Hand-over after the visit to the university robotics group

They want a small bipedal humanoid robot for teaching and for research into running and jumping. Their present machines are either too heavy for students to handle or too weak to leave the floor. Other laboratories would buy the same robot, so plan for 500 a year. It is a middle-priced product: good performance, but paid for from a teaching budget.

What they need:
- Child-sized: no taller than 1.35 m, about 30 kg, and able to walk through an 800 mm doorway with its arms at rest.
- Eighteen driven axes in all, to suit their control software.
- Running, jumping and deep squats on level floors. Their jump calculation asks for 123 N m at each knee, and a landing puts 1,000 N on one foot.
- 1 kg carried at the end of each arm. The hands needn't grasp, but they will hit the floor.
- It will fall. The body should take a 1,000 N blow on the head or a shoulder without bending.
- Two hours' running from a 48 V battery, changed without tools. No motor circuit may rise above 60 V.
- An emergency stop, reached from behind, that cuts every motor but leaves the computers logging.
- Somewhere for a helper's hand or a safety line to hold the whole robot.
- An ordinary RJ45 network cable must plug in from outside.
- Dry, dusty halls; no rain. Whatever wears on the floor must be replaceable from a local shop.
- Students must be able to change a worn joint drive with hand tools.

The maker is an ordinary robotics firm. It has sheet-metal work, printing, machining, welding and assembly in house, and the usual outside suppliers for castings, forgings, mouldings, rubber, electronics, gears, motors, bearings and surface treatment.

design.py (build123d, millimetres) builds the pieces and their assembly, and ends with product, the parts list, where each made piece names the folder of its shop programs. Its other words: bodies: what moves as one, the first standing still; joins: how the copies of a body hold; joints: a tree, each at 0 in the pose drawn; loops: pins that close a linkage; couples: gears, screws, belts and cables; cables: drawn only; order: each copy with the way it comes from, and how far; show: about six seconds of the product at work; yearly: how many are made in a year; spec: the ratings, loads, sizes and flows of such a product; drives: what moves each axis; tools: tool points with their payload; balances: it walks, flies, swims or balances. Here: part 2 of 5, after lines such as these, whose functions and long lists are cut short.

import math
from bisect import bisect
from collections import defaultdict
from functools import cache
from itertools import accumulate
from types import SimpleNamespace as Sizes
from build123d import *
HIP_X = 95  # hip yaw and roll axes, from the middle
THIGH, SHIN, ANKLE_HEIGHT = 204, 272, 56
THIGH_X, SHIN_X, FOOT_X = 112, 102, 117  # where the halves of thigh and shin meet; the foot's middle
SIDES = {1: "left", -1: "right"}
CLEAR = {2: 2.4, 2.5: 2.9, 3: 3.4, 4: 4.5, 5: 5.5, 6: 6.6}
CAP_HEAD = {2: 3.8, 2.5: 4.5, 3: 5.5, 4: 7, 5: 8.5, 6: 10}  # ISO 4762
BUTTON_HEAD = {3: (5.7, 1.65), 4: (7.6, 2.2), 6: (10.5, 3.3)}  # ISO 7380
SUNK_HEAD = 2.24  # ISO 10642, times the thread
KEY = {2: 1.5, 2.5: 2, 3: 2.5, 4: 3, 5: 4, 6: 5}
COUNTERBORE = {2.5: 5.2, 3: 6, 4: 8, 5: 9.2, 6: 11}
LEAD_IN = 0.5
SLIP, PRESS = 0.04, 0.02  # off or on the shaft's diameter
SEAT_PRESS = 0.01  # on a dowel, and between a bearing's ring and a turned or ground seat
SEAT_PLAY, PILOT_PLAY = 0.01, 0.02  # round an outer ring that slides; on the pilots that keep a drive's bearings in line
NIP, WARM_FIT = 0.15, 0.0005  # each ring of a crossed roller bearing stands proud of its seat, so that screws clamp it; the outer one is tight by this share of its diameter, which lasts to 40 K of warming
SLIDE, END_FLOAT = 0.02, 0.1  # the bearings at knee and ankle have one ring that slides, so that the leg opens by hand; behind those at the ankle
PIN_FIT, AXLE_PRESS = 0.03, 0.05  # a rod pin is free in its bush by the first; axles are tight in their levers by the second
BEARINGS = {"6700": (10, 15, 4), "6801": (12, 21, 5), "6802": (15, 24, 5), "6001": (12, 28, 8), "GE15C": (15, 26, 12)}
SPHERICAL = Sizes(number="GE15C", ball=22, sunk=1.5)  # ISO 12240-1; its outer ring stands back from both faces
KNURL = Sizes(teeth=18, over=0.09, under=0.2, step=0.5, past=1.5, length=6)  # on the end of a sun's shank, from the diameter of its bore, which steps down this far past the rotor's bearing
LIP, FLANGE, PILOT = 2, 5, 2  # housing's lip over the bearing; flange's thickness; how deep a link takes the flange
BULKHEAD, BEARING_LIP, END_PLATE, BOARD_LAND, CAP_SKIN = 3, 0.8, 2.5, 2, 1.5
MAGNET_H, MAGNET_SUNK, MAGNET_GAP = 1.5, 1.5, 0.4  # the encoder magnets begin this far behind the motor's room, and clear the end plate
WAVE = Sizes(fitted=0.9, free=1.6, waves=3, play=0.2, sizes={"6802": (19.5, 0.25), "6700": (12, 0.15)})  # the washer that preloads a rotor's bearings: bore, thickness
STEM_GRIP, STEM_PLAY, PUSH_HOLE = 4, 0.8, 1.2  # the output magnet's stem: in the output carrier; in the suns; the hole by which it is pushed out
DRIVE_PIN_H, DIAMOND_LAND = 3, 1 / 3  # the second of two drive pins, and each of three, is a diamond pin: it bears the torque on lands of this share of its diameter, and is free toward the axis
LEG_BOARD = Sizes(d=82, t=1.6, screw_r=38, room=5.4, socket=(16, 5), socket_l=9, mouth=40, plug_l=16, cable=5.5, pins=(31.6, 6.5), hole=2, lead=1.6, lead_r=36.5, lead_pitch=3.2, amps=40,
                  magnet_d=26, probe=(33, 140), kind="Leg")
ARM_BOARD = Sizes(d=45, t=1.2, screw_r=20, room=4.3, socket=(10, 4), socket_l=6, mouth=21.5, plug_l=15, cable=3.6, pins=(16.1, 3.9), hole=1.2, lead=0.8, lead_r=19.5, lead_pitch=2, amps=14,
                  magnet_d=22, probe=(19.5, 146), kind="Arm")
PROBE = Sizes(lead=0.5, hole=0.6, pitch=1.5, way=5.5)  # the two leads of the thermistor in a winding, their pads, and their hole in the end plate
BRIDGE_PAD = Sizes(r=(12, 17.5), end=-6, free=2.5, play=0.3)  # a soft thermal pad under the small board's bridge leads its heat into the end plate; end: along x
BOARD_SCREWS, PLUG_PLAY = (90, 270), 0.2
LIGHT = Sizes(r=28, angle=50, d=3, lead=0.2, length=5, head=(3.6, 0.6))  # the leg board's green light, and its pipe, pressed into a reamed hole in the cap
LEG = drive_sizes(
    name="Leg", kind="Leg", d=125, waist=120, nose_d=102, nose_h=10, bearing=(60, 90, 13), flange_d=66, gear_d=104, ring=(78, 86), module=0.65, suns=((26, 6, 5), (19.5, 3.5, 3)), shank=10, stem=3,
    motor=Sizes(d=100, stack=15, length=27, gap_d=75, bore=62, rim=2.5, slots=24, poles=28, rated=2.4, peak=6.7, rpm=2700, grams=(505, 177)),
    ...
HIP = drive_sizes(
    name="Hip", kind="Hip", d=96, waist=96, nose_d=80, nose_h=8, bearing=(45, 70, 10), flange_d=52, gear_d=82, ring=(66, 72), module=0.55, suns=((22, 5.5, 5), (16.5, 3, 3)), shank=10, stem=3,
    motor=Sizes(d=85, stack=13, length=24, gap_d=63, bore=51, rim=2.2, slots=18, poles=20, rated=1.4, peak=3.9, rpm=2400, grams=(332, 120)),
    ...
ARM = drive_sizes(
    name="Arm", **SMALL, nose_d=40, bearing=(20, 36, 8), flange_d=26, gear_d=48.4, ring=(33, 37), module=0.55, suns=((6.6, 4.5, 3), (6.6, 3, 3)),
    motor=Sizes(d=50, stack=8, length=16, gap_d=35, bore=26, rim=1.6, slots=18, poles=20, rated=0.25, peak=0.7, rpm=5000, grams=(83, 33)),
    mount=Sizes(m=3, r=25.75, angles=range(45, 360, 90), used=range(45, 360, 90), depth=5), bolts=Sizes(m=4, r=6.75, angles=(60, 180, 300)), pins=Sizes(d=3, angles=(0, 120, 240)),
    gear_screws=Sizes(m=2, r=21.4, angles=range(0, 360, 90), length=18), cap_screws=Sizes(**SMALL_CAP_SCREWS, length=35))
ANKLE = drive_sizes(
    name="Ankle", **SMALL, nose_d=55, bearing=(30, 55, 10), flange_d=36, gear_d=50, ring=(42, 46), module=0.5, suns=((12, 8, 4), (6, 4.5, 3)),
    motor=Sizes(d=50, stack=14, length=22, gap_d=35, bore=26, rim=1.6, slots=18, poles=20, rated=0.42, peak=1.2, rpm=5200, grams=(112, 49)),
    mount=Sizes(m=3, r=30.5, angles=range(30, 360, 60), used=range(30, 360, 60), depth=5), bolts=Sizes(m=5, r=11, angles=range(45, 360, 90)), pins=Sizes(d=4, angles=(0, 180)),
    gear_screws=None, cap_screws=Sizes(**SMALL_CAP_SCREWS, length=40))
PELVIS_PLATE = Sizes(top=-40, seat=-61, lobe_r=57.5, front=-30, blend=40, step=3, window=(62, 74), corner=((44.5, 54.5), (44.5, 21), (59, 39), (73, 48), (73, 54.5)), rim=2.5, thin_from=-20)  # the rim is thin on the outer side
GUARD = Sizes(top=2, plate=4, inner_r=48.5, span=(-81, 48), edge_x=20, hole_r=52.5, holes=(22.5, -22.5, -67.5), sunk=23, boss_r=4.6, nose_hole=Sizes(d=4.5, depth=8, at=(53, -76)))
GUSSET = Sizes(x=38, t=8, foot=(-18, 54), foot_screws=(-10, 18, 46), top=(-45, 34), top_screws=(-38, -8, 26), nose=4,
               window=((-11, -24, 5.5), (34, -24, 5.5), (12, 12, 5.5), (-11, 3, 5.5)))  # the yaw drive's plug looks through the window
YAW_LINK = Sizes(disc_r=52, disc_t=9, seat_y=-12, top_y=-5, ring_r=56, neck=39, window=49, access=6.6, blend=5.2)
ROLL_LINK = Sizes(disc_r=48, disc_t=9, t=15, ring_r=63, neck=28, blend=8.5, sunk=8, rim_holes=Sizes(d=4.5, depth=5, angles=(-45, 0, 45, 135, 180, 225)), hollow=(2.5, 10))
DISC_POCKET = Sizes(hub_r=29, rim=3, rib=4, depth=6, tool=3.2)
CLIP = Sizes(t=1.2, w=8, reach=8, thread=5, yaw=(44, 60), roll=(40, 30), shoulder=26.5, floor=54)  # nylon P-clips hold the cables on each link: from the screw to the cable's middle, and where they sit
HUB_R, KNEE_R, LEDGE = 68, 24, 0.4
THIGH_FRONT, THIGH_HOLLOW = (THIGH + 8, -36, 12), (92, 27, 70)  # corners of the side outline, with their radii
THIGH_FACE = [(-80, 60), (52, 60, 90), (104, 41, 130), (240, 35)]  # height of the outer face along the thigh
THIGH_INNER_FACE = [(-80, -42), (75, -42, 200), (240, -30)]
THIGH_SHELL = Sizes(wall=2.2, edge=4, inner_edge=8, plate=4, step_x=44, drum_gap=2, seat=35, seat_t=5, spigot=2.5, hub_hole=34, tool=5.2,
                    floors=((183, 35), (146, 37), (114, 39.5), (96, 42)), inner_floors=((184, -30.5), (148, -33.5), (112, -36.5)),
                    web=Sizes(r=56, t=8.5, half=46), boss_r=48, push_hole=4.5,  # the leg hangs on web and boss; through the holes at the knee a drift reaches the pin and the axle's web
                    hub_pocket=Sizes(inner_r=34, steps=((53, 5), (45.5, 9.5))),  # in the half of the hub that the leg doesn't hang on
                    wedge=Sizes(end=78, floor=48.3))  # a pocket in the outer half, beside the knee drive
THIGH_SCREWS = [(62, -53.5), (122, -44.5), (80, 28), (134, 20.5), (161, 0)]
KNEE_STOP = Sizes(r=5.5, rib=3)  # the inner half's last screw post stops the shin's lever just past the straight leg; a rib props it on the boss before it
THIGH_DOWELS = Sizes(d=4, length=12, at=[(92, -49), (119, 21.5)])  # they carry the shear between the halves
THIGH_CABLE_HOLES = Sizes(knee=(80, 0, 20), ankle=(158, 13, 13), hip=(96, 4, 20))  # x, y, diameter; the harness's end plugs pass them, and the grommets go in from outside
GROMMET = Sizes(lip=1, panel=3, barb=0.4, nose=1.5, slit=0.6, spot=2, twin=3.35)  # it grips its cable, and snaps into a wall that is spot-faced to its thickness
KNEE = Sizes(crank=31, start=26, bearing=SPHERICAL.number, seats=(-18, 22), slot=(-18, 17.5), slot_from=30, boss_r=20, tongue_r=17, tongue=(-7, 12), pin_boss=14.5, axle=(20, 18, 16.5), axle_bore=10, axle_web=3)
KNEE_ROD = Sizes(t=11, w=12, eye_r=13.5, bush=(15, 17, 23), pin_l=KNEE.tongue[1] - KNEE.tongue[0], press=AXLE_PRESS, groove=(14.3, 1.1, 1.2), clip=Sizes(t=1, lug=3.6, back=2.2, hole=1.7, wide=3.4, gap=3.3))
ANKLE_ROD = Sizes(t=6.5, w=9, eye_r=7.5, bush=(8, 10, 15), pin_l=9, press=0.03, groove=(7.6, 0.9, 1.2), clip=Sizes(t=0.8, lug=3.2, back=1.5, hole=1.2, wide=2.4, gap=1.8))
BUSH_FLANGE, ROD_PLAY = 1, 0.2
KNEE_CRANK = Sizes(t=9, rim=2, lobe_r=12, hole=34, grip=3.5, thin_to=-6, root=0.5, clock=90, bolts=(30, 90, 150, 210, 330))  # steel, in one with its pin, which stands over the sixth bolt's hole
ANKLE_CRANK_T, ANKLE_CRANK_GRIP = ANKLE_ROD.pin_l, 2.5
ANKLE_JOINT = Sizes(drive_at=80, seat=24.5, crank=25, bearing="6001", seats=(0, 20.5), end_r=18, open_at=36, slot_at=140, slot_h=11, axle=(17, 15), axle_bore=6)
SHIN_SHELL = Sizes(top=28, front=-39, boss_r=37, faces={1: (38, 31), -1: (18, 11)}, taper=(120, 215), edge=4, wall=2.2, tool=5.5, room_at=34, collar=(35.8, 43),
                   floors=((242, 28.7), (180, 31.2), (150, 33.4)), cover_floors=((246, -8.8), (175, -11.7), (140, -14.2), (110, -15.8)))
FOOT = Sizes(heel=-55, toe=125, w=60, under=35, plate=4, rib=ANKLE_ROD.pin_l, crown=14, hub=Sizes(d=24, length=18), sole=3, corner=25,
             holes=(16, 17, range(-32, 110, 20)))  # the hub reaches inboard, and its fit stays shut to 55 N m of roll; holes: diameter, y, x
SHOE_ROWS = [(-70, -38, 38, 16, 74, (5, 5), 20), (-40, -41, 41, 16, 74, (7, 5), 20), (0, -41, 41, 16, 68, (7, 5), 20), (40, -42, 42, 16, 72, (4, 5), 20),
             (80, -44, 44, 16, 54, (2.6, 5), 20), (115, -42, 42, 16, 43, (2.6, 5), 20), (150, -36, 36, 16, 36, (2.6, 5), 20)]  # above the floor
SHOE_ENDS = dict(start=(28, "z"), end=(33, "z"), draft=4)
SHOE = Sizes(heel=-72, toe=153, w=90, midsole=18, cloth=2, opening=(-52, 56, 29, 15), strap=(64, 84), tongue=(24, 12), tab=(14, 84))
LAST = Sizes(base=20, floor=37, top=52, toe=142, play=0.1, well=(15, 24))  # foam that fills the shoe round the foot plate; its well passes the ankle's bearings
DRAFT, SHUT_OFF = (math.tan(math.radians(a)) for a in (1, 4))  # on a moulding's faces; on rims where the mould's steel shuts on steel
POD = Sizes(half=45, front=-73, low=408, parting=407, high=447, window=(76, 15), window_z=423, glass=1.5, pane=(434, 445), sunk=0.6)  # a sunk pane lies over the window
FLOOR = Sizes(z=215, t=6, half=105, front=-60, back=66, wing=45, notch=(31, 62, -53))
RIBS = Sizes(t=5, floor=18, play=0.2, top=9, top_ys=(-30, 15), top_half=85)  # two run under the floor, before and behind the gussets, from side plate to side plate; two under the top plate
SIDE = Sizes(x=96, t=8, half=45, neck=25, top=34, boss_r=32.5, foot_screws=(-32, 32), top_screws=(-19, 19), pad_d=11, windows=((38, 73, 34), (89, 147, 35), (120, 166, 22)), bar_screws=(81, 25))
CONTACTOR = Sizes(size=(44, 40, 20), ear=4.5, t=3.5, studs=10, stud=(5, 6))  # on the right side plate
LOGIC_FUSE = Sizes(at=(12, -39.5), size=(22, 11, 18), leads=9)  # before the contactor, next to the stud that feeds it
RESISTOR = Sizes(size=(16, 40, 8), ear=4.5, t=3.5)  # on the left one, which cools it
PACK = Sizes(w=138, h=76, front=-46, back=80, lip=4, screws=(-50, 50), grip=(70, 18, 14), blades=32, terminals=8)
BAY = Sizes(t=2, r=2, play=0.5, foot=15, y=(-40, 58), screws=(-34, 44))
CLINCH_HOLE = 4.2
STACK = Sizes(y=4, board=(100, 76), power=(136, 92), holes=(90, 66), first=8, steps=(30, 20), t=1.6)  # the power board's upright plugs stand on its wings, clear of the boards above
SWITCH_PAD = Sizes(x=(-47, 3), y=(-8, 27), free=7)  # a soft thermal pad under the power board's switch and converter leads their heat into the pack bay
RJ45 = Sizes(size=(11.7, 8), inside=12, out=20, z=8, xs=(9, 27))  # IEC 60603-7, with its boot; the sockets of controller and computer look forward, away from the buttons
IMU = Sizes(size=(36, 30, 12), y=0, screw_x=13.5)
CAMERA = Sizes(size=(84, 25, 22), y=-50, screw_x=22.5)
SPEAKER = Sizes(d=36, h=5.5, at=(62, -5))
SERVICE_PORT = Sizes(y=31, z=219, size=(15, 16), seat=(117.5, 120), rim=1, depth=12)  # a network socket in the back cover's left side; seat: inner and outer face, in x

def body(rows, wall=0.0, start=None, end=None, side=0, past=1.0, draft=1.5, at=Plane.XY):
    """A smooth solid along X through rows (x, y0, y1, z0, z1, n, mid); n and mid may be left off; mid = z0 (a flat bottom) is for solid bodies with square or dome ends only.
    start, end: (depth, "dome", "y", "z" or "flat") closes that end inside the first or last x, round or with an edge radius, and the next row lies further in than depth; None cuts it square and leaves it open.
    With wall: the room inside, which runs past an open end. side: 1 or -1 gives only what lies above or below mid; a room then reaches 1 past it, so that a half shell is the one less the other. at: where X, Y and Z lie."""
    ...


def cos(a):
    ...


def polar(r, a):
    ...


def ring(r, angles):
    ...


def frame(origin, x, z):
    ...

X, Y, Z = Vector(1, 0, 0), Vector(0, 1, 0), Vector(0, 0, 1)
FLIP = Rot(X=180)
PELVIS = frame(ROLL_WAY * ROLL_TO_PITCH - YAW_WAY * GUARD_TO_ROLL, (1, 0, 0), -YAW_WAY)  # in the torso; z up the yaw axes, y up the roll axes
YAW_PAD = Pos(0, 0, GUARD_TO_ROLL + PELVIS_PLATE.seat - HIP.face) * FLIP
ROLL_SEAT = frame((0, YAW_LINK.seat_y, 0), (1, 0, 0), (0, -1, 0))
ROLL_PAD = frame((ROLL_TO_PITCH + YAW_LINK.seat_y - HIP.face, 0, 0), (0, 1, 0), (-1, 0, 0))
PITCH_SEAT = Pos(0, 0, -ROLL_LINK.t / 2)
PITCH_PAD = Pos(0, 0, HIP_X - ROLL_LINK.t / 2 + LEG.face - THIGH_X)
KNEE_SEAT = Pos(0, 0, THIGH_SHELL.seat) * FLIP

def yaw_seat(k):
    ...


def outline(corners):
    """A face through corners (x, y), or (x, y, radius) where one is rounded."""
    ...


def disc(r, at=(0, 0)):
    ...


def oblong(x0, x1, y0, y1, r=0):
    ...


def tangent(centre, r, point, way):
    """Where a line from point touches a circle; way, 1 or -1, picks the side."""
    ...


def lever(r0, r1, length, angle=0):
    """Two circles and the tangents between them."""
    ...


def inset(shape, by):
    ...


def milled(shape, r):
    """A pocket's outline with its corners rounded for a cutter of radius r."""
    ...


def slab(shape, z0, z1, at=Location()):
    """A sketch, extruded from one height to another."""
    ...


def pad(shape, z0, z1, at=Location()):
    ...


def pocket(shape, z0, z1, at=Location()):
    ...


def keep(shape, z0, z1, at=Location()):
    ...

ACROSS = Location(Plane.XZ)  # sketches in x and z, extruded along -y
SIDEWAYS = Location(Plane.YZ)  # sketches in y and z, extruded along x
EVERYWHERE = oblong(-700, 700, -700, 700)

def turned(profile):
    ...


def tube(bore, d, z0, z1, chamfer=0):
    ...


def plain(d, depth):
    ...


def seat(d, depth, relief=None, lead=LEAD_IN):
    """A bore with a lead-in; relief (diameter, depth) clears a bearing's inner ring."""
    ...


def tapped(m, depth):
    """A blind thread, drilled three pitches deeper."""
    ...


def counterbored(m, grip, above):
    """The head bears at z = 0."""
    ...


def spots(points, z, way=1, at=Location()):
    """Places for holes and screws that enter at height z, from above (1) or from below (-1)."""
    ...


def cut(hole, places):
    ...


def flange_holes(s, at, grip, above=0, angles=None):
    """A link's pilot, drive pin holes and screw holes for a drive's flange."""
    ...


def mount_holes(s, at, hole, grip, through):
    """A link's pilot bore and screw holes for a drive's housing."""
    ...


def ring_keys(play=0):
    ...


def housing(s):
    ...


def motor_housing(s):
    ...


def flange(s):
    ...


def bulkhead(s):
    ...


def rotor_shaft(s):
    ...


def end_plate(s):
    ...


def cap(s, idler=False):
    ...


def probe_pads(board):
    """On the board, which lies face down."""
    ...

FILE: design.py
def driver_board(board):
    with BuildPart() as part:
        pad(disc(board.d / 2), 0, board.t)
        cut(plain(2.2, board.t), spots(ring(board.screw_r, BOARD_SCREWS), board.t))
        power, phases = [(board.pins[0], k * board.pins[1]) for k in SIDES], [(-board.lead_r, i * board.lead_pitch) for i in (-1, 0, 1)]
        cut(plain(board.hole, board.t), spots(power + phases, board.t))
        cut(plain(PROBE.hole, board.t), spots(probe_pads(board), board.t))
    return part.part


def make_leg_housing():
    return housing(LEG)


def make_leg_motor_housing():
    return motor_housing(LEG)


def make_leg_flange():
    return flange(LEG)


def make_leg_bulkhead():
    return bulkhead(LEG)


def make_leg_rotor_shaft():
    return rotor_shaft(LEG)


def make_leg_end_plate():
    return end_plate(LEG)


def make_leg_drive_cap():
    return cap(LEG)


def make_hip_housing():
    return housing(HIP)


def make_hip_motor_housing():
    return motor_housing(HIP)


def make_hip_flange():
    return flange(HIP)


def make_hip_bulkhead():
    return bulkhead(HIP)


def make_hip_rotor_shaft():
    return rotor_shaft(HIP)


def make_hip_end_plate():
    return end_plate(HIP)


def make_hip_drive_cap():
    return cap(HIP)


def make_arm_housing():
    return housing(ARM)


def make_arm_motor_housing():
    return motor_housing(ARM)


def make_arm_flange():
    return flange(ARM)


def make_arm_bulkhead():
    return bulkhead(ARM)


def make_arm_rotor_shaft():
    return rotor_shaft(ARM)


def make_arm_end_plate():
    return end_plate(ARM)


def make_arm_drive_cap():
    return cap(ARM)


def make_ankle_housing():
    return housing(ANKLE)


def make_ankle_motor_housing():
    return motor_housing(ANKLE)


def make_ankle_flange():
    return flange(ANKLE)


def make_ankle_bulkhead():
    return bulkhead(ANKLE)


def make_ankle_rotor_shaft():
    return rotor_shaft(ANKLE)


def make_idler_cap():
    return cap(ARM, idler=True)


def make_leg_driver_board():
    return driver_board(LEG_BOARD)


def make_arm_driver_board():
    return driver_board(ARM_BOARD)


# ================================================================ bought parts
def hex_socket(af, top, depth):
    pocket(outline(ring(af / 2 / cos(30), range(0, 360, 60))), top - depth, top)


def make_cap_screw(m, length):
    r = CAP_HEAD[m] / 2
    with BuildPart() as part:
        add(turned([(0, -length), (m / 2, -length, 0.12 * m), (m / 2, 0), (r, 0), (r, m, 0.1 * m), (0, m)]))
        hex_socket(KEY[m], m, 0.55 * m)
    return part.part


def make_button_screw(m, length):
    d, h = BUTTON_HEAD[m]
    with BuildPart() as part:
        add(turned([(0, -length), (m / 2, -length, 0.12 * m), (m / 2, 0), (d / 2, 0), (d / 2, 0.15 * h), (0.43 * d, 0.55 * h), (0.27 * d, h), (0, h)]))
        hex_socket(KEY[m] * 0.8, h, 0.6 * h)
    return part.part


def make_sunk_screw(m, length):
    r = SUNK_HEAD * m / 2
    with BuildPart() as part:
        add(turned([(0, -length), (m / 2, -length, 0.1 * m), (m / 2, m / 2 - r), (r, 0), (0, 0)]))
        hex_socket(KEY[m] * 0.8, 0, 0.4 * m)
    return part.part


def make_ball_ring(number, inner):
    d, outer, width = BEARINGS[number]
    split = d + 0.32 * (outer - d)
    with BuildPart() as part:
        add(tube(d, split, 0, width) if inner else tube(split + 0.1, outer, 0, width, 0.3))
    return part.part


def make_spherical_ring(inner):
    d, outer, width = BEARINGS[SPHERICAL.number]
    with BuildPart() as part:
        if inner:
            add(tube(d, outer, 0, width))
        else:
            add(tube(d, outer, SPHERICAL.sunk, width - SPHERICAL.sunk, 0.3))
        with Locations((0, 0, width / 2)):
            Sphere(SPHERICAL.ball / 2 + (0 if inner else 0.02), mode=Mode.INTERSECT if inner else Mode.SUBTRACT)
    return part.part


def make_roller_ring(s, inner):
    """A crossed roller bearing; the rollers are drawn as a ridge on the inner ring."""
    d, outer, width = s.bearing
    p, h, z0, z1 = (d + outer) / 4 - 0.25, 2, s.gear, s.lip
    z = (z0 + z1) / 2
    with BuildPart() as part:
        if inner:
            add(turned([(d / 2, z0, 0.4), (p - 0.25, z0), (p - 0.25, z - h), (p, z - h), (p + h, z), (p, z + h), (p - 0.25, z + h), (p - 0.25, z1), (d / 2, z1, 0.4)]))
        else:
            add(turned([(p + 0.25, z0), (outer / 2, z0, 0.4), (outer / 2, z1, 0.4), (p + 0.25, z1), (p + 0.25, z + h), (p + 0.25 + h, z), (p + 0.25, z - h)]))
    return part.part


def make_stator(s):
    m = s.motor
    tall, r0, r1 = (m.length - m.stack) / 2, m.gap_d / 2 + 1.3, m.d / 2 - m.rim
    front, back = s.stack, s.stack - m.stack
    with BuildPart() as part:
        add(turned([(m.gap_d / 2, front), (r0, front), (r0, front + tall, 0.3 * tall), (r1, front + tall, 0.3 * tall), (r1, front), (m.d / 2, front),
                    (m.d / 2, back), (r1, back), (r1, back - tall, 0.3 * tall), (r0, back - tall, 0.3 * tall), (r0, back), (m.gap_d / 2, back)]))
        gaps = Compound([Rot(Z=360 * (i + 0.5) / m.slots) * oblong(r0 - 0.5, r1 + 0.5, -0.4, 0.4) for i in range(m.slots)])
        add(slab(gaps, front + 1, front + tall) + slab(gaps, back - tall, back - 1), mode=Mode.SUBTRACT)  # between the coils
    return part.part


def make_rotor(s):
    m = s.motor
    with BuildPart() as part:
        add(tube(m.bore, m.gap_d - 1.2, s.stack - m.stack - 2, s.stack + 2))
    return part.part


def make_ring_gear(s):
    screws = s.gear_screws
    with BuildPart() as part:
        if screws:
            pad(disc(s.ring[1] / 2), s.wall, s.gear)
            pad(Compound([Rot(Z=a) * oblong(s.ring[0] / 2, s.gear_d, -1.4 * screws.m, 1.4 * screws.m) for a in screws.angles]), s.wall, s.gear)
            keep(disc((s.gear_d - SLIP) / 2), s.wall, s.gear)
            cut(plain(screws.m + 0.2, s.gear - s.wall), spots(ring(screws.r, screws.angles), s.gear))
        else:
            pad(disc((s.ring[1] - SLIP) / 2) + ring_keys(SLIP / 2).faces(), s.wall, s.gear)
        pocket(disc(s.ring[0] / 2), s.wall, s.gear)
    return part.part


def planets(s, stage):
    sun, width, count = s.suns[stage]
    return Compound([disc((s.ring[0] - sun) / 4 - 0.2, p) for p in ring((s.ring[0] + sun) / 4, [360 * (i + stage / 2) / count for i in range(count)])])


def make_carrier(s):
    """The output carrier, with both stages' planets and the middle carrier, drawn without teeth. The middle carrier and its sun are hollow, and clear the magnet's stem.
    The journal is shorter than the bearing: the flange clamps the inner ring against the shoulder."""
    journal, shoulder, (m, length) = (s.bearing[0] + SEAT_PRESS) / 2, s.bearing[0] / 2 + 2.5, s.centre
    with BuildPart() as part:
        add(turned([(0, s.lip - NIP), (journal, s.lip - NIP, 0.3), (journal, s.gear), (shoulder, s.gear), (shoulder, s.plate), (0, s.plate)]))
        if s.hollow:
            pocket(disc(s.hollow / 2) - disc(m + 1), s.gear + 1, s.lip)
        add([Pos(*p) * turned([(0, s.lip - NIP), (s.pins.d / 2, s.lip - NIP), (s.pins.d / 2, s.lip + FLANGE + DRIVE_PIN_H, LEAD_IN), (0, s.lip + FLANGE + DRIVE_PIN_H)]) for p in ring(s.bolts.r, s.pins.angles)])
        r, land = s.pins.d / 2, DIAMOND_LAND * s.pins.d / 2
        tip = math.sqrt(r * r - land * land)
        flanks = Compound([outline([(k * land, tip), (k * 0.8 * r, 0), (k * land, -tip), (k * 2 * r, -tip), (k * 2 * r, tip)]) for k in SIDES])
        for angle in s.pins.angles[1:] if len(s.pins.angles) == 2 else s.pins.angles:
            pocket(Rot(Z=angle) * Pos(s.bolts.r, 0) * flanks, s.lip - NIP, s.lip + FLANGE + DRIVE_PIN_H)
        pad(Compound([disc(s.suns[0][0] / 2), *planets(s, 0).faces()]), s.middle, s.plate)
        pad(disc((s.ring[0] + s.suns[1][0]) / 4 + 3), s.planets, s.middle)
        pad(planets(s, 1), s.wall + 0.5, s.planets)
        cut(plain(s.bolts.m, s.thread), spots(ring(s.bolts.r, s.bolts.angles), s.lip))
        cut(plain(m, length - FLANGE + 1.5), spots([(0, 0)], s.lip))
        pocket(disc((s.stem + STEM_PLAY) / 2), s.planets, s.plate)
        pocket(disc(s.stem / 2), s.plate, s.plate + STEM_GRIP)
        pocket(disc(PUSH_HOLE / 2), s.plate, s.lip)
    return part.part


def make_sun(s):
    """Its shank is plain and free under the rotor's bearing, and knurled where the hub is solid."""
    top, front, end = s.planets - 0.3, s.wall - BEARING_LIP, s.knurl - KNURL.length
    pitch, d = 180 / KNURL.teeth, s.shank - KNURL.step
    with BuildPart() as part:
        pad(outline([polar((d + (KNURL.over, -KNURL.under)[i % 2]) / 2, i * pitch) for i in range(2 * KNURL.teeth)]), end + LEAD_IN, s.knurl)
        add(tube(0, d - 2 * KNURL.under, end, front))
        add(tube(0, s.shank - PILOT_PLAY, s.knurl + KNURL.past, front))
        add(tube(0, s.suns[1][0], front, top))
        pocket(disc((s.stem + STEM_PLAY) / 2), end, top)
    return part.part


def make_ring_magnet(s):
    """It has as many poles as the motor: its chip reads the electrical angle, and its field has died out at the output's chip on the axis."""
    with BuildPart() as part:
        add(tube(BEARINGS[s.rotor_bearing][0] - 2, s.board.magnet_d, -MAGNET_SUNK - MAGNET_H, -MAGNET_SUNK))
    return part.part


def make_stem_magnet(s):
    """It turns with the output carrier, and reaches through both suns and the rotor shaft."""
    top, end, r = s.plate + STEM_GRIP, s.end - MAGNET_SUNK - MAGNET_H, (s.stem - SLIP) / 2
    with BuildPart() as part:
        add(turned([(0, top), (r, top, 0.3), (r, end + 1.2), (r + 1, end + 1.2), (r + 1, end), (0, end)]))
    return part.part


def make_bridge_pad():
    """As it lies squeezed between end plate and board, clear of the ring magnet and of the motor's leads."""
    p, board = BRIDGE_PAD, ARM.board
    ways = [disc(ARM.lead_hole / 2 + p.play, (-board.lead_r, 0)), disc(PROBE.way / 2 + p.play, polar(*board.probe))]
    with BuildPart() as part:
        pad((disc(p.r[1]) - disc(p.r[0]) - ways) & oblong(-board.d, p.end, -board.d, board.d), -END_PLATE - BOARD_LAND, -END_PLATE)
    return part.part


def make_switch_pad():
    """As it lies squeezed between pack bay and power board."""
    with BuildPart() as part:
        pad(oblong(*SWITCH_PAD.x, *SWITCH_PAD.y), 0, STACK.first - BAY.t)
    return part.part


def make_wave_washer(number):
    """As fitted; it stands on z = 0."""
    (bore, t), r, pitch = WAVE.sizes[number], (BEARINGS[number][1] - WAVE.play) / 2, 360 / WAVE.waves
    rise = lambda a: (WAVE.fitted - t) * (1 - cos(a * WAVE.waves)) / 2
    wave = Solid.make_loft([Rot(Z=a) * ACROSS * oblong(bore / 2, r, rise(a), rise(a) + t).outer_wire() for a in (pitch * i / 12 for i in range(13))])
    with BuildPart() as part:
        add([Rot(Z=pitch * i) * wave for i in range(WAVE.waves)])
    return part.part


def make_grommet(hole, cable, twin=False):
    """Its flange lies on z = 0."""
    g, r = GROMMET, hole / 2 - 0.05
    t, catch, ys = g.lip, -g.panel - 0.1, (g.twin, -g.twin) if twin else (0,)
    with BuildPart() as part:
        add(turned([(0, t), (r + t, t, 0.4), (r + t, 0), (r, 0), (r, catch), (r + g.barb, catch), (r - 0.2, catch - g.nose), (0, catch - g.nose)]))
        pocket(oblong(-g.slit / 2, g.slit / 2, ys[-1], hole) + [disc(cable / 2, (0, y)) for y in ys], catch - g.nose, t)
    return part.part


def make_clip(cable, count=1):
    """Closed by its screw, which stands at the origin; the cables run along y, side by side."""
    c, r, more = CLIP, cable / 2, (count - 1) * cable
    loop = lambda size: Pos(c.reach, r + c.t) * (lever(size, size, more) if more else disc(size))
    with BuildPart() as part:
        pad(disc(c.w / 2) + oblong(0, c.reach, -c.w / 2, c.w / 2), 0, 2 * c.t)
        pad(loop(r + c.t), -c.w / 2, c.w / 2, ACROSS)
        pocket(loop(r), -c.w / 2, c.w / 2, ACROSS)
        cut(plain(3.2, 2 * c.t), spots([(0, 0)], 2 * c.t))
    return part.part


def make_fuse_holder():
    length, w, h = LOGIC_FUSE.size
    with BuildPart() as part:
        pad(oblong(-length / 2, length / 2, -w / 2, w / 2, 2), 0, h)
    return part.part


def bar_screws(z):
    """In the frame of what lies on a side plate's inner face."""
    return spots([(0, k * SIDE.bar_screws[1]) for k in SIDES], z)


def cased(c):
    """A case with two ears; it stands on z = 0."""
    length, w, h = c.size
    with BuildPart() as part:
        pad(oblong(-length / 2, length / 2, -w / 2, w / 2, 2), 0, h)
        pad(Pos(0, -SIDE.bar_screws[1]) * lever(c.ear, c.ear, 2 * SIDE.bar_screws[1], 90), 0, c.t)
        cut(plain(CLEAR[3], c.t), bar_screws(c.t))
        if c is CONTACTOR:
            pad(Compound([disc(c.stud[0] / 2, (k * c.studs, h / 2)) for k in SIDES]), -length / 2 - c.stud[1], -length / 2, SIDEWAYS)
    return part.part


def make_contactor():
    return cased(CONTACTOR)


def make_brake_resistor():
    return cased(RESISTOR)


def xt_outline(xt, less=0):
    """Keyed by two bevels."""
    x, y = xt.size[0] / 2 - less, xt.size[1] / 2 - less
    return outline([(x, -y), (x, y - x / 2), (x / 2, y), (-x / 2, y), (-x, y - x / 2), (-x, -y)])


def make_xt_socket(xt):
    with BuildPart() as part:
        pad(xt_outline(xt), 0, xt.socket)
        pocket(xt_outline(xt, 0.7), xt.socket / 2, xt.socket)
    return part.part


def make_xt_plug(xt):
    """As plugged in, with the sheath over its solder cups."""
    with BuildPart() as part:
        pad(xt_outline(xt, 0.7), xt.socket / 2, xt.socket)
        pad(xt_outline(xt), xt.socket, xt.socket + xt.plug)
    return part.part


def port_outline(more=0):
    p = SERVICE_PORT
    w, h = (size / 2 + more for size in p.size)
    return oblong(p.y - w, p.y + w, p.z - h, p.z + h, 0.5 + max(more, 0))


def make_service_socket():
    p, g = SERVICE_PORT, GROMMET
    with BuildPart() as part:
        pad(port_outline(p.rim), p.seat[1], p.seat[1] + 1, SIDEWAYS)
        pad(port_outline(-0.05), p.seat[1] - p.depth, p.seat[1], SIDEWAYS)
        pad(port_outline(g.barb) & oblong(p.y - 2, p.y + 2, 0, 600), p.seat[0] - g.nose, p.seat[0] - 0.3, SIDEWAYS)  # latches
        pocket(port_outline(-1.5), p.seat[1] - 9, p.seat[1] + 1, SIDEWAYS)
    return part.part


def make_light_pipe():
    with BuildPart() as part:
        add(turned([(0, -LIGHT.length), (LIGHT.d / 2 + 0.03, -LIGHT.length, 0.3), (LIGHT.d / 2 + 0.03, 0), (LIGHT.head[0] / 2, 0), (LIGHT.head[0] / 2, LIGHT.head[1], 0.4), (0, LIGHT.head[1])]))
    return part.part


def make_dowel(dowels):
    with BuildPart() as part:
        add(tube(0, dowels.d, 0, dowels.length, dowels.d / 10))
    return part.part


def make_circlip(rod):
    c, inner = rod.clip, rod.groove[0] / 2
    across = (c.gap + c.wide) / 2
    down = math.sqrt((inner + c.lug - c.hole) ** 2 - across ** 2)
    with BuildPart() as part:
        pad(disc(inner + 0.8 * c.back, (0, 0.2 * c.back)) + (oblong(-across - c.wide / 2, across + c.wide / 2, -20, -0.6 * inner) & disc(inner + c.lug)), 0, c.t)
        pocket(disc(inner) + oblong(-c.gap / 2, c.gap / 2, -20, 0), 0, c.t)
        cut(plain(c.hole, c.t), spots([(k * across, -down) for k in SIDES], c.t))
    return part.part


def connector_nose(board):
    """The keyed outline of a plug's nose, in y and z."""
    w, h = board.socket[0] / 2 - 0.7, board.socket[1] - 0.7
    return outline([(-w, 0.7), (w, 0.7), (w, h - 1), (w - 1, h), (-w, h)])


def make_socket(board):
    """Its mouth lies at x = 0."""
    w, h = board.socket
    with BuildPart() as part:
        pad(oblong(-board.socket_l, 0, -w / 2, w / 2), 0, h)
        pocket(connector_nose(board), -4, 0, SIDEWAYS)
    return part.part


def make_plug(board):
    w, h = board.socket
    with BuildPart() as part:
        pad(oblong(0, board.plug_l, -w / 2, w / 2), 0, h)
        pad(connector_nose(board), -4, 0, SIDEWAYS)
    return part.part


def make_bush(rod):
    """Rolled from strip; its flange lies on z = 0."""
    d, outer, collar = rod.bush
    with BuildPart() as part:
        add(turned([(d / 2, -rod.t), (outer / 2 - 0.22, -rod.t), (outer / 2, 0.6 - rod.t), (outer / 2, 0), (collar / 2, 0), (collar / 2, BUSH_FLANGE), (d / 2, BUSH_FLANGE)]))
        fillet(part.edges().filter_by(GeomType.CIRCLE).group_by(Axis.Z)[-1].sort_by(SortBy.RADIUS)[0], 0.9 * BUSH_FLANGE)
        joint = (0.1 + 0.008 * outer) / 2
        pocket(oblong(-joint, joint, -collar, 0), -rod.t, BUSH_FLANGE)
    return part.part


def make_pack():
    """It stands on the floor plate, and its lip hangs over that plate's rear edge."""
    with BuildPart() as part:
        pad(oblong(-PACK.w / 2, PACK.w / 2, 0, PACK.h, 4), -PACK.back, -PACK.front, ACROSS)
        pad(oblong(-PACK.w / 2 + 6, PACK.w / 2 - 6, -FLOOR.t - 3, 4, 3), -FLOOR.back - PACK.lip, -FLOOR.back, ACROSS)
        pocket(Compound([oblong(x - 10, x + 10, -FLOOR.t - 3, 6) for x in PACK.screws]), -PACK.back, -FLOOR.back - PACK.lip, ACROSS)
        w, h, deep = PACK.grip
        pocket(oblong(-w / 2, w / 2, PACK.h - 10 - h, PACK.h - 10, 6), -PACK.back, deep - PACK.back, ACROSS)
        cut(plain(CLEAR[3], PACK.lip), pack_screws(FLOOR.back + PACK.lip, -FLOOR.t / 2))
        pocket(oblong(-PACK.blades / 2, PACK.blades / 2, 3, 11), -PACK.front - 8, -PACK.front, ACROSS)
    return part.part


def pack_screws(y, z):
    return spots([(x, z) for x in PACK.screws], -y, -1, ACROSS)


PACK_SOCKET_SCREWS = [(k * (PACK.blades / 2 + 8), PACK.front - 6) for k in SIDES]


def make_pack_socket():
    half = PACK.blades / 2
    with BuildPart() as part:
        pad(oblong(-half - 13, half + 13, PACK.front - 12, PACK.front, 2), 0, 4)
        pad(oblong(-half - 3, half + 3, PACK.front - 12, PACK.front), 0, 14)
        pad(oblong(0.2 - half, half - 0.2, PACK.front, PACK.front + 7), 3.2, 10.8)
        cut(plain(CLEAR[3], 4), spots(PACK_SOCKET_SCREWS, 4))
    return part.part


def make_thumb_screw():
    with BuildPart() as part:
        add(turned([(0, -10), (1.5, -10, 0.3), (1.5, 0), (3, 0), (3, 7), (6, 7, 0.4), (6, 10, 0.4), (0, 10)]))
    return part.part


STACK_HOLES = [(i * STACK.holes[0] / 2, j * STACK.holes[1] / 2) for i in (-1, 1) for j in (-1, 1)]


def bare_board(size=STACK.board):
    pad(oblong(-size[0] / 2, size[0] / 2, -size[1] / 2, size[1] / 2, 3), 0, STACK.t)
    cut(plain(3.2, STACK.t), spots(STACK_HOLES, STACK.t))


def network_plug_outline(x=0):
    w, h = RJ45.size
    return oblong(x - w / 2, x + w / 2, RJ45.z - h / 2, RJ45.z + h / 2)


def socket_row():
    """USB and CAN sockets on the right, network sockets on the left."""
    edge = STACK.board[1] / 2
    pad(Compound([oblong(k * x - 8, k * x + 8, -edge, 14 - edge) for x in RJ45.xs for k in SIDES]), STACK.t, 14)
    pocket(Compound([network_plug_outline(x) for x in RJ45.xs]), edge - RJ45.inside, edge, ACROSS)


def make_network_plug():
    """Its socket's mouth lies at y = 0."""
    with BuildPart() as part:
        pad(network_plug_outline(), -RJ45.inside, RJ45.out, ACROSS)
    return part.part


def make_controller():
    with BuildPart() as part:
        bare_board()
        pad(oblong(-20, 20, -20, 20), STACK.t, 12)  # heat sink
        pocket(Compound([oblong(x - 1.2, x + 1.2, -20, 20) for x in range(-16, 17, 4)]), 5, 12)
        socket_row()
    return part.part


def make_computer():
    with BuildPart() as part:
        bare_board()
        pad(oblong(-32, 32, -20, 28, 2), STACK.t, 24)  # module under its heat sink and fan
        pocket(Compound([oblong(x - 1, x + 1, -20, 28) for x in range(-28, 29, 4)]), 9, 16)
        pocket(disc(19, (0, 4)) - disc(8, (0, 4)), 18, 24)
        socket_row()
    return part.part


def make_standoff(length):
    with BuildPart() as part:
        pad(outline(ring(2.75 / cos(30), range(0, 360, 60))), 0, length)
        add(tube(0, 3, -6, 0))
        cut(plain(3, 7), spots([(0, 0)], length))
    return part.part


def make_clinch_standoff():
    with BuildPart() as part:
        add(tube(3, CLINCH_HOLE, 0, STACK.first))
    return part.part


IMU_SCREWS = [(k * IMU.screw_x, IMU.y) for k in SIDES]
CAMERA_SCREWS = [(k * CAMERA.screw_x, CAMERA.y) for k in SIDES]


def make_imu():
    w, deep, h = IMU.size
    with BuildPart() as part:
        pad(oblong(-w / 2, w / 2, IMU.y - deep / 2, IMU.y + deep / 2, 3), -3, 0)
        pad(oblong(-w / 4, w / 4, IMU.y - deep / 2, IMU.y + deep / 2), -h, 0)
        cut(plain(CLEAR[3], 3), spots(IMU_SCREWS, 0))
    return part.part


def make_camera():
    w, deep, h = CAMERA.size
    with BuildPart() as part:
        pad(oblong(-w / 2, w / 2, -h + 4, 0, 6), -CAMERA.y - deep / 2, -CAMERA.y + deep / 2, ACROSS)
        pocket(Compound([disc(3.5, (x, -h / 2 + 2)) for x in (-30, -16, 12, 28)]), -CAMERA.y + deep / 2 - 1, -CAMERA.y + deep / 2, ACROSS)  # lenses
        cut(plain(3, 5), spots(CAMERA_SCREWS, 0))
    return part.part


def make_speaker():
    with BuildPart() as part:
        add(turned([(0, -2), (SPEAKER.d / 2 - 3, -0.5), (SPEAKER.d / 2 - 3, 0), (SPEAKER.d / 2, 0), (SPEAKER.d / 2, -2), (9, -3.5), (9, -SPEAKER.h), (0, -SPEAKER.h)]))
    return part.part


def make_stop_button():
    """The panel's outer face lies at z = 0."""
    with BuildPart() as part:
        add(turned([(0, -26), (7, -26), (7, -12), (8, -12), (8, 0), (11, 0), (11, 4), (8, 4), (8, 10), (15, 10), (15, 15), (10, 19), (0, 20)]))
    return part.part


def make_power_button():
    with BuildPart() as part:
        add(turned([(0, -14), (5, -14), (5, -9), (6, -9), (6, 0), (7.5, 0), (7.5, 1.5, 0.8), (4.5, 1.5), (4.5, 2), (0, 2)]))
    return part.part


def make_panel_nut(d):
    with BuildPart() as part:
        pad(outline(ring((d + 3) / 2 / cos(30), range(0, 360, 60))), -3, 0)
        pocket(disc(d / 2), -3, 0)
    return part.part


def make_insert():
    with BuildPart() as part:
        add(tube(4, 5, -8, 0))
    return part.part


def make_window():
    w, h = POD.window
    with BuildPart() as part:
        pad(oblong(-w / 2 - 1.8, w / 2 + 1.8, POD.window_z - h / 2 - 1.8, POD.window_z + h / 2 + 1.8, 5.8), -POD.front - POD.glass, -POD.front, ACROSS)
    return part.part


FOOT_PLAN = frame((0, ANKLE_HEIGHT, 0), (1, 0, 0), (0, -1, 0))  # in the foot: the floor, with z up


def make_shoe_sole():
    with BuildPart() as part:
        pad(Pos(SHOE.heel + 41, 0) * lever(41, SHOE.w / 2, SHOE.toe - SHOE.heel - 41 - SHOE.w / 2), 0, SHOE.midsole)
        fillet(part.edges().group_by(Axis.Z)[0], 7)
    return part.part

@cache
def shoe_skin(wall=0):
    return body(SHOE_ROWS, wall, **SHOE_ENDS)


def shoe_opening():
    x0, x1, half, r = SHOE.opening
    return oblong(x0, x1, -half, half, r)


def make_shoe_upper():
    """A shell of cloth, with its strap, tongue and heel tab."""
    s, heel, mouth, (w, rise) = SHOE, SHOE_ROWS[0][0], SHOE.opening[1], SHOE.tongue
    top = SHOE_ROWS[3][4] - 10
    with BuildPart() as part:
        add(shoe_skin())
        add(shoe_skin(-s.cloth) & slab(oblong(*s.strap, -60, 60), s.midsole + 6, 100)[0])
        pad(outline([(mouth + 1, top - 4), (mouth + 1 + s.cloth, top - 4), (mouth + 1 + s.cloth, top + 4), (mouth + rise + s.cloth, top + 4 + rise), (mouth + rise, top + 5 + rise), (mouth + 1, top + 6)]), -w / 2, w / 2, ACROSS)
        pad(oblong(heel - 1, heel + s.cloth + 2, -s.tab[0] / 2, s.tab[0] / 2, 1), s.midsole + 24, s.tab[1])
        add(shoe_skin(s.cloth), mode=Mode.SUBTRACT)
        pocket(EVERYWHERE, 0, s.midsole)
        pocket(shoe_opening(), LAST.floor, 100)
    return part.part


def flared(shape, z0, z1):
    """A prism that widens by the draft on its way from one height to the other."""
    return Solid.make_loft([Pos(0, 0, z) * inset(shape, -more).outer_wire() for z, more in ((z0, 0.01), (z1, abs(z1 - z0) * DRAFT))], ruled=True)


def last_shapes():
    """It lies on the foot plate, round the rib, and is open for the shin."""
    top, half, (x, y) = ANKLE_HEIGHT - FOOT.under + FOOT.plate, FOOT.rib / 2 + LAST.play, LAST.well
    outer = shoe_skin(SHOE.cloth + LAST.play) & slab(outline([(SHOE.heel, LAST.base), (LAST.toe + 1, LAST.base), (LAST.toe, LAST.top), (SHOE.heel, LAST.top)]), -SHOE.w, SHOE.w, ACROSS)[0]
    dents = [flared(shoe_opening(), LAST.floor, 100), flared(oblong(FOOT.heel - 1, FOOT.toe + 1, -half, half, 1), top, 100), flared(oblong(-x, x, -y, y, 2), top, 100)]
    return outer, dents, [flared(inset(foot_plan(), -1.5), top, LAST.base - 1)]


def make_last():
    return moulded(*last_shapes())


# ================================================================ hips
def gusset_screws():
    return spots([(k * GUSSET.x, y) for k in SIDES for y in GUSSET.foot_screws], PELVIS_PLATE.top - PELVIS_PLATE.step - 10, -1)


def guard_screws(k):
    return [(k * (HIP_X + x), y) for x, y in ring(GUARD.hole_r, GUARD.holes)]


YAW_MOUNT_GRIP = 3.5


def under_guard():
    """Round the yaw axis, in pelvis and guard: the wall between the guard's screws, but for its rim."""
    p, g = PELVIS_PLATE, GUARD
    wall = disc(p.lobe_r - p.rim) & oblong(p.thin_from, 100, -100, 100)
    return milled(wall + disc(HIP.d / 2 + 0.3) - [disc(g.boss_r, at) + Rot(Z=a) * oblong(g.hole_r, 100, -g.boss_r, g.boss_r) for a, at in zip(g.holes, ring(g.hole_r, g.holes))], 5.2)


def make_pelvis():
    p, low = PELVIS_PLATE, PELVIS_PLATE.seat - HIP.nose_h
    with BuildPart() as part:
        with BuildSketch() as plan:
            add([disc(p.lobe_r, (k * HIP_X, 0)) for k in SIDES])
            add(oblong(-HIP_X, HIP_X, p.front, p.lobe_r))
            fillet([v for v in plan.vertices() if abs(v.Y - p.front) < 0.01], p.blend)
        extrude(Pos(0, 0, low) * plan.sketch, amount=p.top - low)
        hollow = Pos(HIP_X, 0) * under_guard()
        for k in SIDES:
            pocket(disc(HIP.d / 2 + 0.3, (k * HIP_X, 0)), p.seat, p.top)
            pocket(hollow if k > 0 else hollow.mirror(Plane.YZ), p.seat, p.top)
            mount_holes(HIP, yaw_seat(k), counterbored(HIP.mount.m, YAW_MOUNT_GRIP, HIP.nose_h), YAW_MOUNT_GRIP, HIP.nose_h)
            cut(tapped(3, 7), spots(guard_screws(k), p.top))
        reach = GUSSET.x + GUSSET.t / 2 + 0.02
        pocket(oblong(-reach, reach, p.front + 4, p.lobe_r + 10, 5.5), p.top - p.step, p.top)  # locates the gussets
        pocket(oblong(-p.window[0] / 2, p.window[0] / 2, p.front + 7, p.front + 7 + p.window[1], 9), low, p.top)
        pocket(Compound([milled(outline([(k * x, y) for x, y in p.corner]), DISC_POCKET.tool) for k in SIDES]), low + 4, p.top)
        cut(counterbored(5, 10, 20), gusset_screws())
    return part.part


def make_left_hip_guard():
    """A crescent over the outer side of the yaw drive; the origin lies on the yaw axis."""
    g, r = GUARD, PELVIS_PLATE.lobe_r
    wedge = outline([(0, 0), *ring(2 * r, (g.span[0], sum(g.span) / 2, g.span[1]))])
    with BuildPart() as part:
        pad((disc(r) - disc(g.inner_r)) & wedge, PELVIS_PLATE.top, g.top)
        pocket(under_guard() & outline([(0, 0), *ring(2 * r, (g.holes[-1], 0, 90))]), PELVIS_PLATE.top, g.top - g.plate)
        nose = polar(g.inner_r, g.span[0])
        pad(disc(r) & outline([polar(2 * r, g.span[0]), nose, (g.edge_x, nose[1] + 12, 10), (g.edge_x, r), (2 * r, r)]), g.top - g.plate, g.top)
        cut(counterbored(3, g.top - g.sunk - PELVIS_PLATE.top, g.sunk), spots(ring(g.hole_r, g.holes), g.top - g.sunk))
        cut(plain(g.nose_hole.d, g.nose_hole.depth), spots([polar(*g.nose_hole.at)], g.top))
    return part.part


def make_right_hip_guard():
    return mirror(make_left_hip_guard(), Plane.YZ)


def on_pelvis(y, z):
    return tuple((PELVIS * Pos(0, y, z)).position)[1:]


def make_gusset():
    """Drawn in the torso's y and z; it stands on the tilted pelvis and carries the level floor."""
    g, seat_z = GUSSET, PELVIS_PLATE.top - PELVIS_PLATE.step
    with BuildPart() as part:
        pad(outline([on_pelvis(g.foot[0], seat_z), on_pelvis(g.foot[1], seat_z), (g.top[1], FLOOR.z - RIBS.floor - 1), (g.top[1], FLOOR.z), (g.top[0], FLOOR.z), (g.top[0], FLOOR.z - RIBS.floor - 1), (*on_pelvis(g.foot[0], g.nose), 10)]), -g.t / 2, g.t / 2)
        pocket(outline([(*on_pelvis(y, z), r) for y, z, r in g.window]), -g.t, g.t)
        flat = SIDEWAYS.inverse()
        cut(tapped(5, 11.5), spots([(0, y) for y in g.foot_screws], seat_z, -1, flat * PELVIS))
        cut(tapped(5, 9.5), spots([(0, y) for y in g.top_screws], FLOOR.z, 1, flat))
    return part.part


YAW_DISC = YAW_PAD.position.Z
ROLL_MOUNT_GRIP = 3.5


def disc_pockets(r, rib, at):
    """Hollows in a link's disc on the drive's side, to either side of the rib that runs along x."""
    p = DISC_POCKET
    for y0, y1 in ((-r, rib[0] - p.rib), (rib[1] + p.rib, r)):
        pocket(milled((disc(r - p.rim) - disc(p.hub_r)) & oblong(-r, r, y0, y1), p.tool), 0, p.depth, at)


def yaw_clip(k):
    """Under the disc, inboard and behind."""
    return Rot(Z=90 + k * CLIP.yaw[1]) * Pos(CLIP.yaw[0], 0, YAW_DISC - YAW_LINK.disc_t) * FLIP


def make_yaw_link():
    y, top, low = YAW_LINK, YAW_DISC - YAW_LINK.disc_t, YAW_LINK.seat_y - HIP.nose_h
    half = [tangent((0, 0), y.ring_r, (y.neck, top), -1), (y.neck, top, y.blend), (y.neck + 8, top), (y.neck + 8, top + 1)]
    with BuildPart() as part:
        pad(disc(y.disc_r), top, YAW_DISC)
        pad(disc(y.ring_r) + outline(half + [(-c[0], *c[1:]) for c in half[::-1]]), -y.top_y, -low, ACROSS)
        pocket(disc(HIP.d / 2 + 0.3), -y.top_y, -y.seat_y, ACROSS)
        mount_holes(HIP, ROLL_SEAT, counterbored(HIP.mount.m, ROLL_MOUNT_GRIP, HIP.nose_h), ROLL_MOUNT_GRIP, HIP.nose_h)
        pocket(oblong(-y.window / 2, y.window / 2, 20, top, y.blend), -y.top_y, -low, ACROSS)  # room for two flange screws
        flange_holes(HIP, YAW_PAD, y.disc_t - PILOT)
        disc_pockets(y.disc_r, (-y.top_y, -low), YAW_PAD)
        pocket(disc(11), top, YAW_DISC)
        cut(plain(3, y.disc_t), [yaw_clip(k) for k in SIDES])
        behind = [p for p in ring(HIP.bolts.r, HIP.bolts.angles) if p[1] < 0]
        cut(plain(y.access, y.ring_r), spots(behind, -y.ring_r, -1))  # for the driver
    return part.part


ROLL_DISC = ROLL_PAD.position.X


def rim_holes():
    r = ROLL_LINK
    return [Pos(ROLL_DISC - r.disc_t / 2, 0, 0) * Rot(X=a) * Pos(0, 0, r.disc_r) for a in r.rim_holes.angles]


def roll_clip(k):
    """Under the disc, inboard and behind; a clip's x points from its screw to its cable."""
    return Pos(ROLL_DISC - ROLL_LINK.disc_t, 0, 0) * Rot(X=-k * CLIP.roll[1]) * frame((0, 0, -CLIP.roll[0]), -Z, -X)


def make_roll_link():
    r, under = ROLL_LINK, ROLL_DISC - ROLL_LINK.disc_t
    holes, (wall, deep) = r.rim_holes, r.hollow
    with BuildPart() as part:
        pad(disc(r.disc_r), under, ROLL_DISC, SIDEWAYS)
        with BuildSketch() as plate:
            Circle(r.ring_r)
            add([oblong(0, under, -r.neck, r.neck), oblong(under, under + 1, -r.disc_r + 5, r.disc_r - 5)])
            fillet([v for v in plate.vertices() if 0 < v.X < under - 1 and abs(abs(v.Y) - r.neck) < 0.01], 20)
            fillet([v for v in plate.vertices() if abs(v.X - under) + abs(abs(v.Y) - r.neck) < 0.01], r.blend)
        extrude(Pos(0, 0, -r.t / 2) * plate.sketch, amount=r.t)
        mount_holes(LEG, PITCH_SEAT, counterbored(LEG.mount.m, r.sunk, r.t), r.sunk, r.t)
        channel = (disc(r.ring_r - wall) - disc(LEG.nose_d / 2 + wall)) & oblong(-100, LEG.mount.r * cos(LEG.mount.used[1]), -100, 100)
        for arc in (channel - [disc(COUNTERBORE[LEG.mount.m] / 2 + wall, p) for p in ring(LEG.mount.r, LEG.mount.used)]).faces():  # the drive covers these
            pocket(milled(arc, DISC_POCKET.tool), -r.t / 2, deep - r.t / 2)
        flange_holes(HIP, ROLL_PAD, r.disc_t - PILOT)
        disc_pockets(r.disc_r, (-r.t / 2, r.t / 2), ROLL_PAD)
        cut(plain(holes.d, holes.depth), rim_holes())
        cut(plain(3, r.disc_t), [roll_clip(k) for k in SIDES])
    return part.part


# ================================================================ legs
@cache
def thigh_outline():
    front, back = tangent((0, 0), HUB_R, THIGH_FRONT, -1), tangent((0, 0), HUB_R, THIGH_HOLLOW, 1)
    return disc(HUB_R) + outline([(0, 0), front, THIGH_FRONT, (THIGH + KNEE_R + 5, KNEE_R, 25), THIGH_HOLLOW, back])


def sculpted(shape, heights, edge):
    """A link's side outline, raised to a face that follows heights, with its rim rounded."""
    way = math.copysign(1, heights[0][1])
    with BuildPart() as part:
        pad(shape, 0, way * 80)
        keep(outline([(heights[0][0], 0), *heights, (heights[-1][0], 0)]), -100, 100, ACROSS)
        walls = [f for f in part.faces() if abs(f.normal_at().Z) < 1e-6]
        fillet([e for f in walls for e in f.edges() if min(way * v.Z for v in e.vertices()) > 1], edge)
    return part.part


def room(shape, wall, bosses, tool):
    return milled(inset(shape, wall) - [disc(r, p) for p, r in bosses], tool)


def terraces(hollow, start, floors, tool, island=None):
    """Deeper floors in a room, each from start to its own end, and a ledge in from the one before."""
    for i, (end, z) in enumerate(floors):
        shape = milled((inset(hollow, LEDGE * (i + 1)) & oblong(start + LEDGE * i, end, -100, 100)).faces().sort_by(SortBy.AREA)[-1], tool)
        pocket(shape - island if island else shape, 0, z)


@cache
def thigh_room():
    return room(thigh_outline(), THIGH_SHELL.wall, [(p, 5.5) for p in THIGH_SCREWS[:4]] + [(p, 4.5) for p in THIGH_DOWELS.at], THIGH_SHELL.tool)


def knee_opening():
    """Where the shin's tongue and the rod's eye leave the thigh."""
    return outline([(THIGH - KNEE.slot_from, -60), (THIGH + 40, -60), (THIGH + 40, 60), (THIGH - 46, 60), (THIGH - 46, 19), (THIGH - 20, 0), (THIGH - KNEE.slot_from, -20)])


def bearing_seat(number, x, z, way):
    """A spherical bearing's outer ring is pressed in, a ball bearing's slides."""
    d, outer, width = BEARINGS[number]
    fit, sunk = (-PRESS, SPHERICAL.sunk) if number == SPHERICAL.number else (SLIDE, -END_FLOAT / 2)
    cut(seat(outer + fit, width - sunk, (outer - 6, sunk + 0.6)), spots([(x, 0)], z, way))


def dowel_holes(dowels, way):
    """Tight in the half above the parting (-1), free in the one below (1)."""
    cut(seat(dowels.d + (PRESS if way > 0 else -SEAT_PRESS), dowels.length / 2 + 1), spots(dowels.at, 0, way))


def pin_seat(r, at, face):
    """From the face that the rod lies on. The pin's head sinks in at the far end."""
    cut(seat(r.bush[0], r.pin_l), spots([at], face) + spots([at], face - r.pin_l, -1))


def grommet_hole(hole, floor):
    x, y, d = hole
    way = math.copysign(1, floor)
    pocket(disc(d / 2, (x, y)), floor - way, way * 80)
    pocket(disc(d / 2 + GROMMET.spot, (x, y)), floor + way * GROMMET.panel, way * 80)


THIGH_SCREW_GRIP = 12


@cache
def make_left_thigh():
    t, wall = THIGH_SHELL, THIGH_SHELL.seat - THIGH_SHELL.seat_t
    post = disc(4.5, THIGH_SCREWS[4])
    with BuildPart() as part:
        add(sculpted(thigh_outline(), THIGH_FACE, t.edge))
        pocket(thigh_room() - post, 0, KNEE.seats[1])
        terraces(thigh_room(), -100, [(THIGH - KNEE.boss_r, wall)], t.tool, post)
        terraces(inset(thigh_room(), LEDGE), HUB_R - 1, t.floors, t.tool, post)
        x, y, d = THIGH_CABLE_HOLES.knee
        lands = [disc(LEG.d / 2 + t.drum_gap + t.wall), disc(d / 2 + GROMMET.spot + t.wall, (x, y))]
        pocket(milled((inset(thigh_room(), LEDGE * (len(t.floors) + 2)) - lands) & oblong(0, t.wedge.end, -100, 0), t.tool), 0, t.wedge.floor)
        pocket(knee_opening(), 0, KNEE.slot[1])
        bearing_seat(KNEE.bearing, THIGH, KNEE.seats[1], -1)
        pocket(disc(LEG.d / 2 + t.drum_gap), t.seat, 80)
        mount_holes(LEG, KNEE_SEAT, plain(CLEAR[LEG.mount.m], t.seat_t), t.seat_t, t.seat_t)
        cut(tapped(4, 9.5), spots(THIGH_SCREWS, 0, -1))
        dowel_holes(THIGH_DOWELS, -1)
        pocket(disc(t.push_hole / 2, (THIGH, 0)), KNEE.seats[1], 80)
        grommet_hole(THIGH_CABLE_HOLES.knee, t.floors[-1][1])
        grommet_hole(THIGH_CABLE_HOLES.ankle, t.floors[0][1])
    return part.part


def make_right_thigh():
    return mirror(make_left_thigh(), Plane.XZ)


PITCH_BOLT_GRIP = 4.5  # the heads lie below the knee crank's pin


@cache
def make_left_inner_thigh():
    t, drum = THIGH_SHELL, LEG.d / 2 + THIGH_SHELL.drum_gap
    hub, post, rib = disc(drum) + oblong(-100, t.step_x, -100, 100), THIGH_SCREWS[4], Vector(THIGH_SCREWS[3]) - Vector(THIGH_SCREWS[4])
    stop = disc(KNEE_STOP.r - LEDGE, post) + Pos(*post) * Rot(Z=math.degrees(math.atan2(rib.Y, rib.X))) * oblong(0, rib.length, LEDGE - KNEE_STOP.rib / 2, KNEE_STOP.rib / 2 - LEDGE)
    with BuildPart() as part:
        add(sculpted(thigh_outline(), THIGH_INNER_FACE, t.inner_edge))
        pocket(hub, -60, -t.web.t)
        pocket(milled(hub - disc(t.web.r) - oblong(0, 100, -t.web.half, t.web.half), t.tool), -t.web.t, -t.plate)
        pad(disc(t.boss_r), PITCH_PAD.position.Z, -t.plate)
        pad((disc(HUB_R - t.wall - SLIP / 2) - disc(HUB_R - t.wall - 3)) & oblong(-100, 0, -100, 100), 0, t.spigot)
        hollow = room(thigh_outline(), t.wall - LEDGE, [(p, 6) for p in THIGH_SCREWS[:4]] + [(p, 5) for p in THIGH_DOWELS.at], t.tool)
        terraces(milled(hollow - stop, t.tool), drum + t.wall, ((300, KNEE.seats[0]), *t.inner_floors), t.tool)
        for i, (r, depth) in enumerate(t.hub_pocket.steps):
            pocket(milled((disc(r) - disc(t.hub_pocket.inner_r + LEDGE * i)) & oblong(-100, -LEDGE * i, -100, 100), t.tool), -depth, 0)
        pocket(knee_opening(), KNEE.slot[0], 0)
        bearing_seat(KNEE.bearing, THIGH, KNEE.seats[0], 1)
        flange_holes(LEG, PITCH_PAD, PITCH_BOLT_GRIP, 12)
        pocket(disc(t.hub_hole / 2), -60, 0)
        pocket(Compound([disc(t.push_hole / 2, (THIGH + x, y)) for x, y in ((0, 0), polar(KNEE.crank, 210 + KNEE.start))]), -60, 0)
        cut(counterbored(4, THIGH_SCREW_GRIP, 40), spots(THIGH_SCREWS, -THIGH_SCREW_GRIP, -1))
        dowel_holes(THIGH_DOWELS, 1)
        grommet_hole(THIGH_CABLE_HOLES.hip, t.inner_floors[2][1])
    return part.part


def make_right_inner_thigh():
    return mirror(make_left_inner_thigh(), Plane.XZ)


KNEE_PAD = Rot(Z=KNEE_CRANK.clock)


def knee_crank(pin):
    """Its face on the flange lies at z = 0."""
    c = KNEE_CRANK
    with BuildPart() as part:
        pad(lever(LEG.flange_d / 2 + c.rim, c.lobe_r, KNEE.crank), 0, c.t)
        flange_holes(LEG, KNEE_PAD, c.grip, c.t, c.bolts)
        pocket(disc(c.hole / 2), 0, c.t)
        pocket(oblong(-50, c.thin_to, -50, 50), PILOT + c.grip, c.t)
        add(Pos(KNEE.crank, 0, c.t) * turned(pin))
    return part.part


def make_knee_crank():
    """The pin's root is rounded, inside the radius of the bush's flange."""
    journal, root = journal_profile(KNEE_ROD), KNEE_CRANK.root
    with BuildPart() as part:
        add(knee_crank([(0, 0), *journal]))
        fillet([e for e in part.edges().filter_by(GeomType.CIRCLE) if abs(e.radius - journal[0][0]) + abs(e.arc_center.Z - KNEE_CRANK.t) < 0.001], root)
    return part.part


def make_ankle_crank():
    with BuildPart() as part:
        pad(lever(ANKLE.flange_d / 2 + 2, ANKLE_ROD.eye_r + 0.5, ANKLE_JOINT.crank), 0, ANKLE_CRANK_T)
        flange_holes(ANKLE, Location(), ANKLE_CRANK_GRIP, 10)
        pin_seat(ANKLE_ROD, (ANKLE_JOINT.crank, 0), ANKLE_CRANK_T)
    return part.part


def rod(r, length):
    with BuildPart() as part:
        with BuildSketch() as shape:
            add([disc(r.eye_r, (x, 0)) for x in (0, length)])
            add(oblong(0, length, -r.w / 2, r.w / 2))
            fillet([v for v in shape.vertices() if abs(abs(v.Y) - r.w / 2) < 0.01], 12)
        extrude(shape.sketch, amount=r.t)
        cut(seat(r.bush[1], r.t), spots([(0, 0), (length, 0)], r.t) + spots([(0, 0), (length, 0)], 0, -1))
    return part.part


def make_knee_rod():
    return rod(KNEE_ROD, THIGH)


def make_ankle_rod():
    return rod(ANKLE_ROD, SHIN - ANKLE_JOINT.drive_at)


def clip_level(r):
    return r.t + BUSH_FLANGE + ROD_PLAY


def journal_profile(r):
    """From the lever's face, at z = 0, through the rod's bush to the circlip."""
    journal, (floor, width, edge), z = (r.bush[0] - PIN_FIT) / 2, r.groove, clip_level(r)
    return [(journal, 0), (journal, z), (floor / 2, z), (floor / 2, z + width), (journal, z + width), (journal, z + width + edge, 0.3), (0, z + width + edge)]


def pin_profile(r):
    """The sunk head behind the lever and the circlip before the rod hold it both ways."""
    tight, head = (r.bush[0] + r.press) / 2, r.bush[0] / 2 + LEAD_IN - 0.1
    return [(0, -r.pin_l), (head, -r.pin_l), (head, 0.1 - r.pin_l), (tight, head - tight + 0.1 - r.pin_l), (tight, 0), *journal_profile(r)]


def make_knee_pin():
    with BuildPart() as part:
        add(turned(pin_profile(KNEE_ROD)))
    return part.part


def make_ankle_pin():
    with BuildPart() as part:
        add(turned(pin_profile(ANKLE_ROD)))
    return part.part


def axle_profile(number, fit, seats, steps, bore, web=0):
    """Journals beyond both seats; between them steps of (diameter, end). A web closes the bore's inboard end."""
    d, outer, width = BEARINGS[number]
    journal, z, middle, start = (d + fit) / 2, seats[0], [], seats[0] - width
    for diameter, end in steps:
        middle += [(diameter / 2, z), (diameter / 2, end) if diameter == max(steps)[0] else (diameter / 2, end, 0.3)]
        z = end
    floor = [(bore / 2, start + web), (0, start + web)] if web else []
    return [(0 if web else bore / 2, start), (journal, start, LEAD_IN), (journal, seats[0]), *middle, (journal, seats[1]), (journal, seats[1] + width, LEAD_IN), (bore / 2, seats[1] + width), *floor]


SHIN_DROP = THIGH_X - SHIN_X


def knee_axle_profile():
    """In the thigh's z."""
    collar, press, spacer = KNEE.axle
    return axle_profile(KNEE.bearing, -SLIDE, KNEE.seats, [(collar, KNEE.tongue[0] - SHIN_DROP), (press + AXLE_PRESS, KNEE.tongue[1] - SHIN_DROP), (spacer, KNEE.seats[1])], KNEE.axle_bore, KNEE.axle_web)


def ankle_axle_profile():
    """In the shin's z."""
    collar, press = ANKLE_JOINT.axle
    return axle_profile(ANKLE_JOINT.bearing, SEAT_PRESS, ANKLE_JOINT.seats, [(collar, FOOT_X - SHIN_X + FOOT.rib / 2 - FOOT.hub.length), (press + AXLE_PRESS, ANKLE_JOINT.seats[1])], ANKLE_JOINT.axle_bore)


def make_knee_axle():
    with BuildPart() as part:
        add(turned(knee_axle_profile()))
    return part.part


def make_ankle_axle():
    with BuildPart() as part:
        add(turned(ankle_axle_profile()))
    return part.part


@cache
def shin_outline():
    s, r = SHIN_SHELL, ANKLE_JOINT.end_r
    return outline([(s.top, s.front, 7), (s.top, -7, 8), (ANKLE_JOINT.drive_at - 17, s.boss_r + 5, 30), (128, 26, 120), (SHIN + r + 1, r, r - 0.5), (SHIN + r + 1, -r, r - 0.5), (112, s.front + 2, 400)])
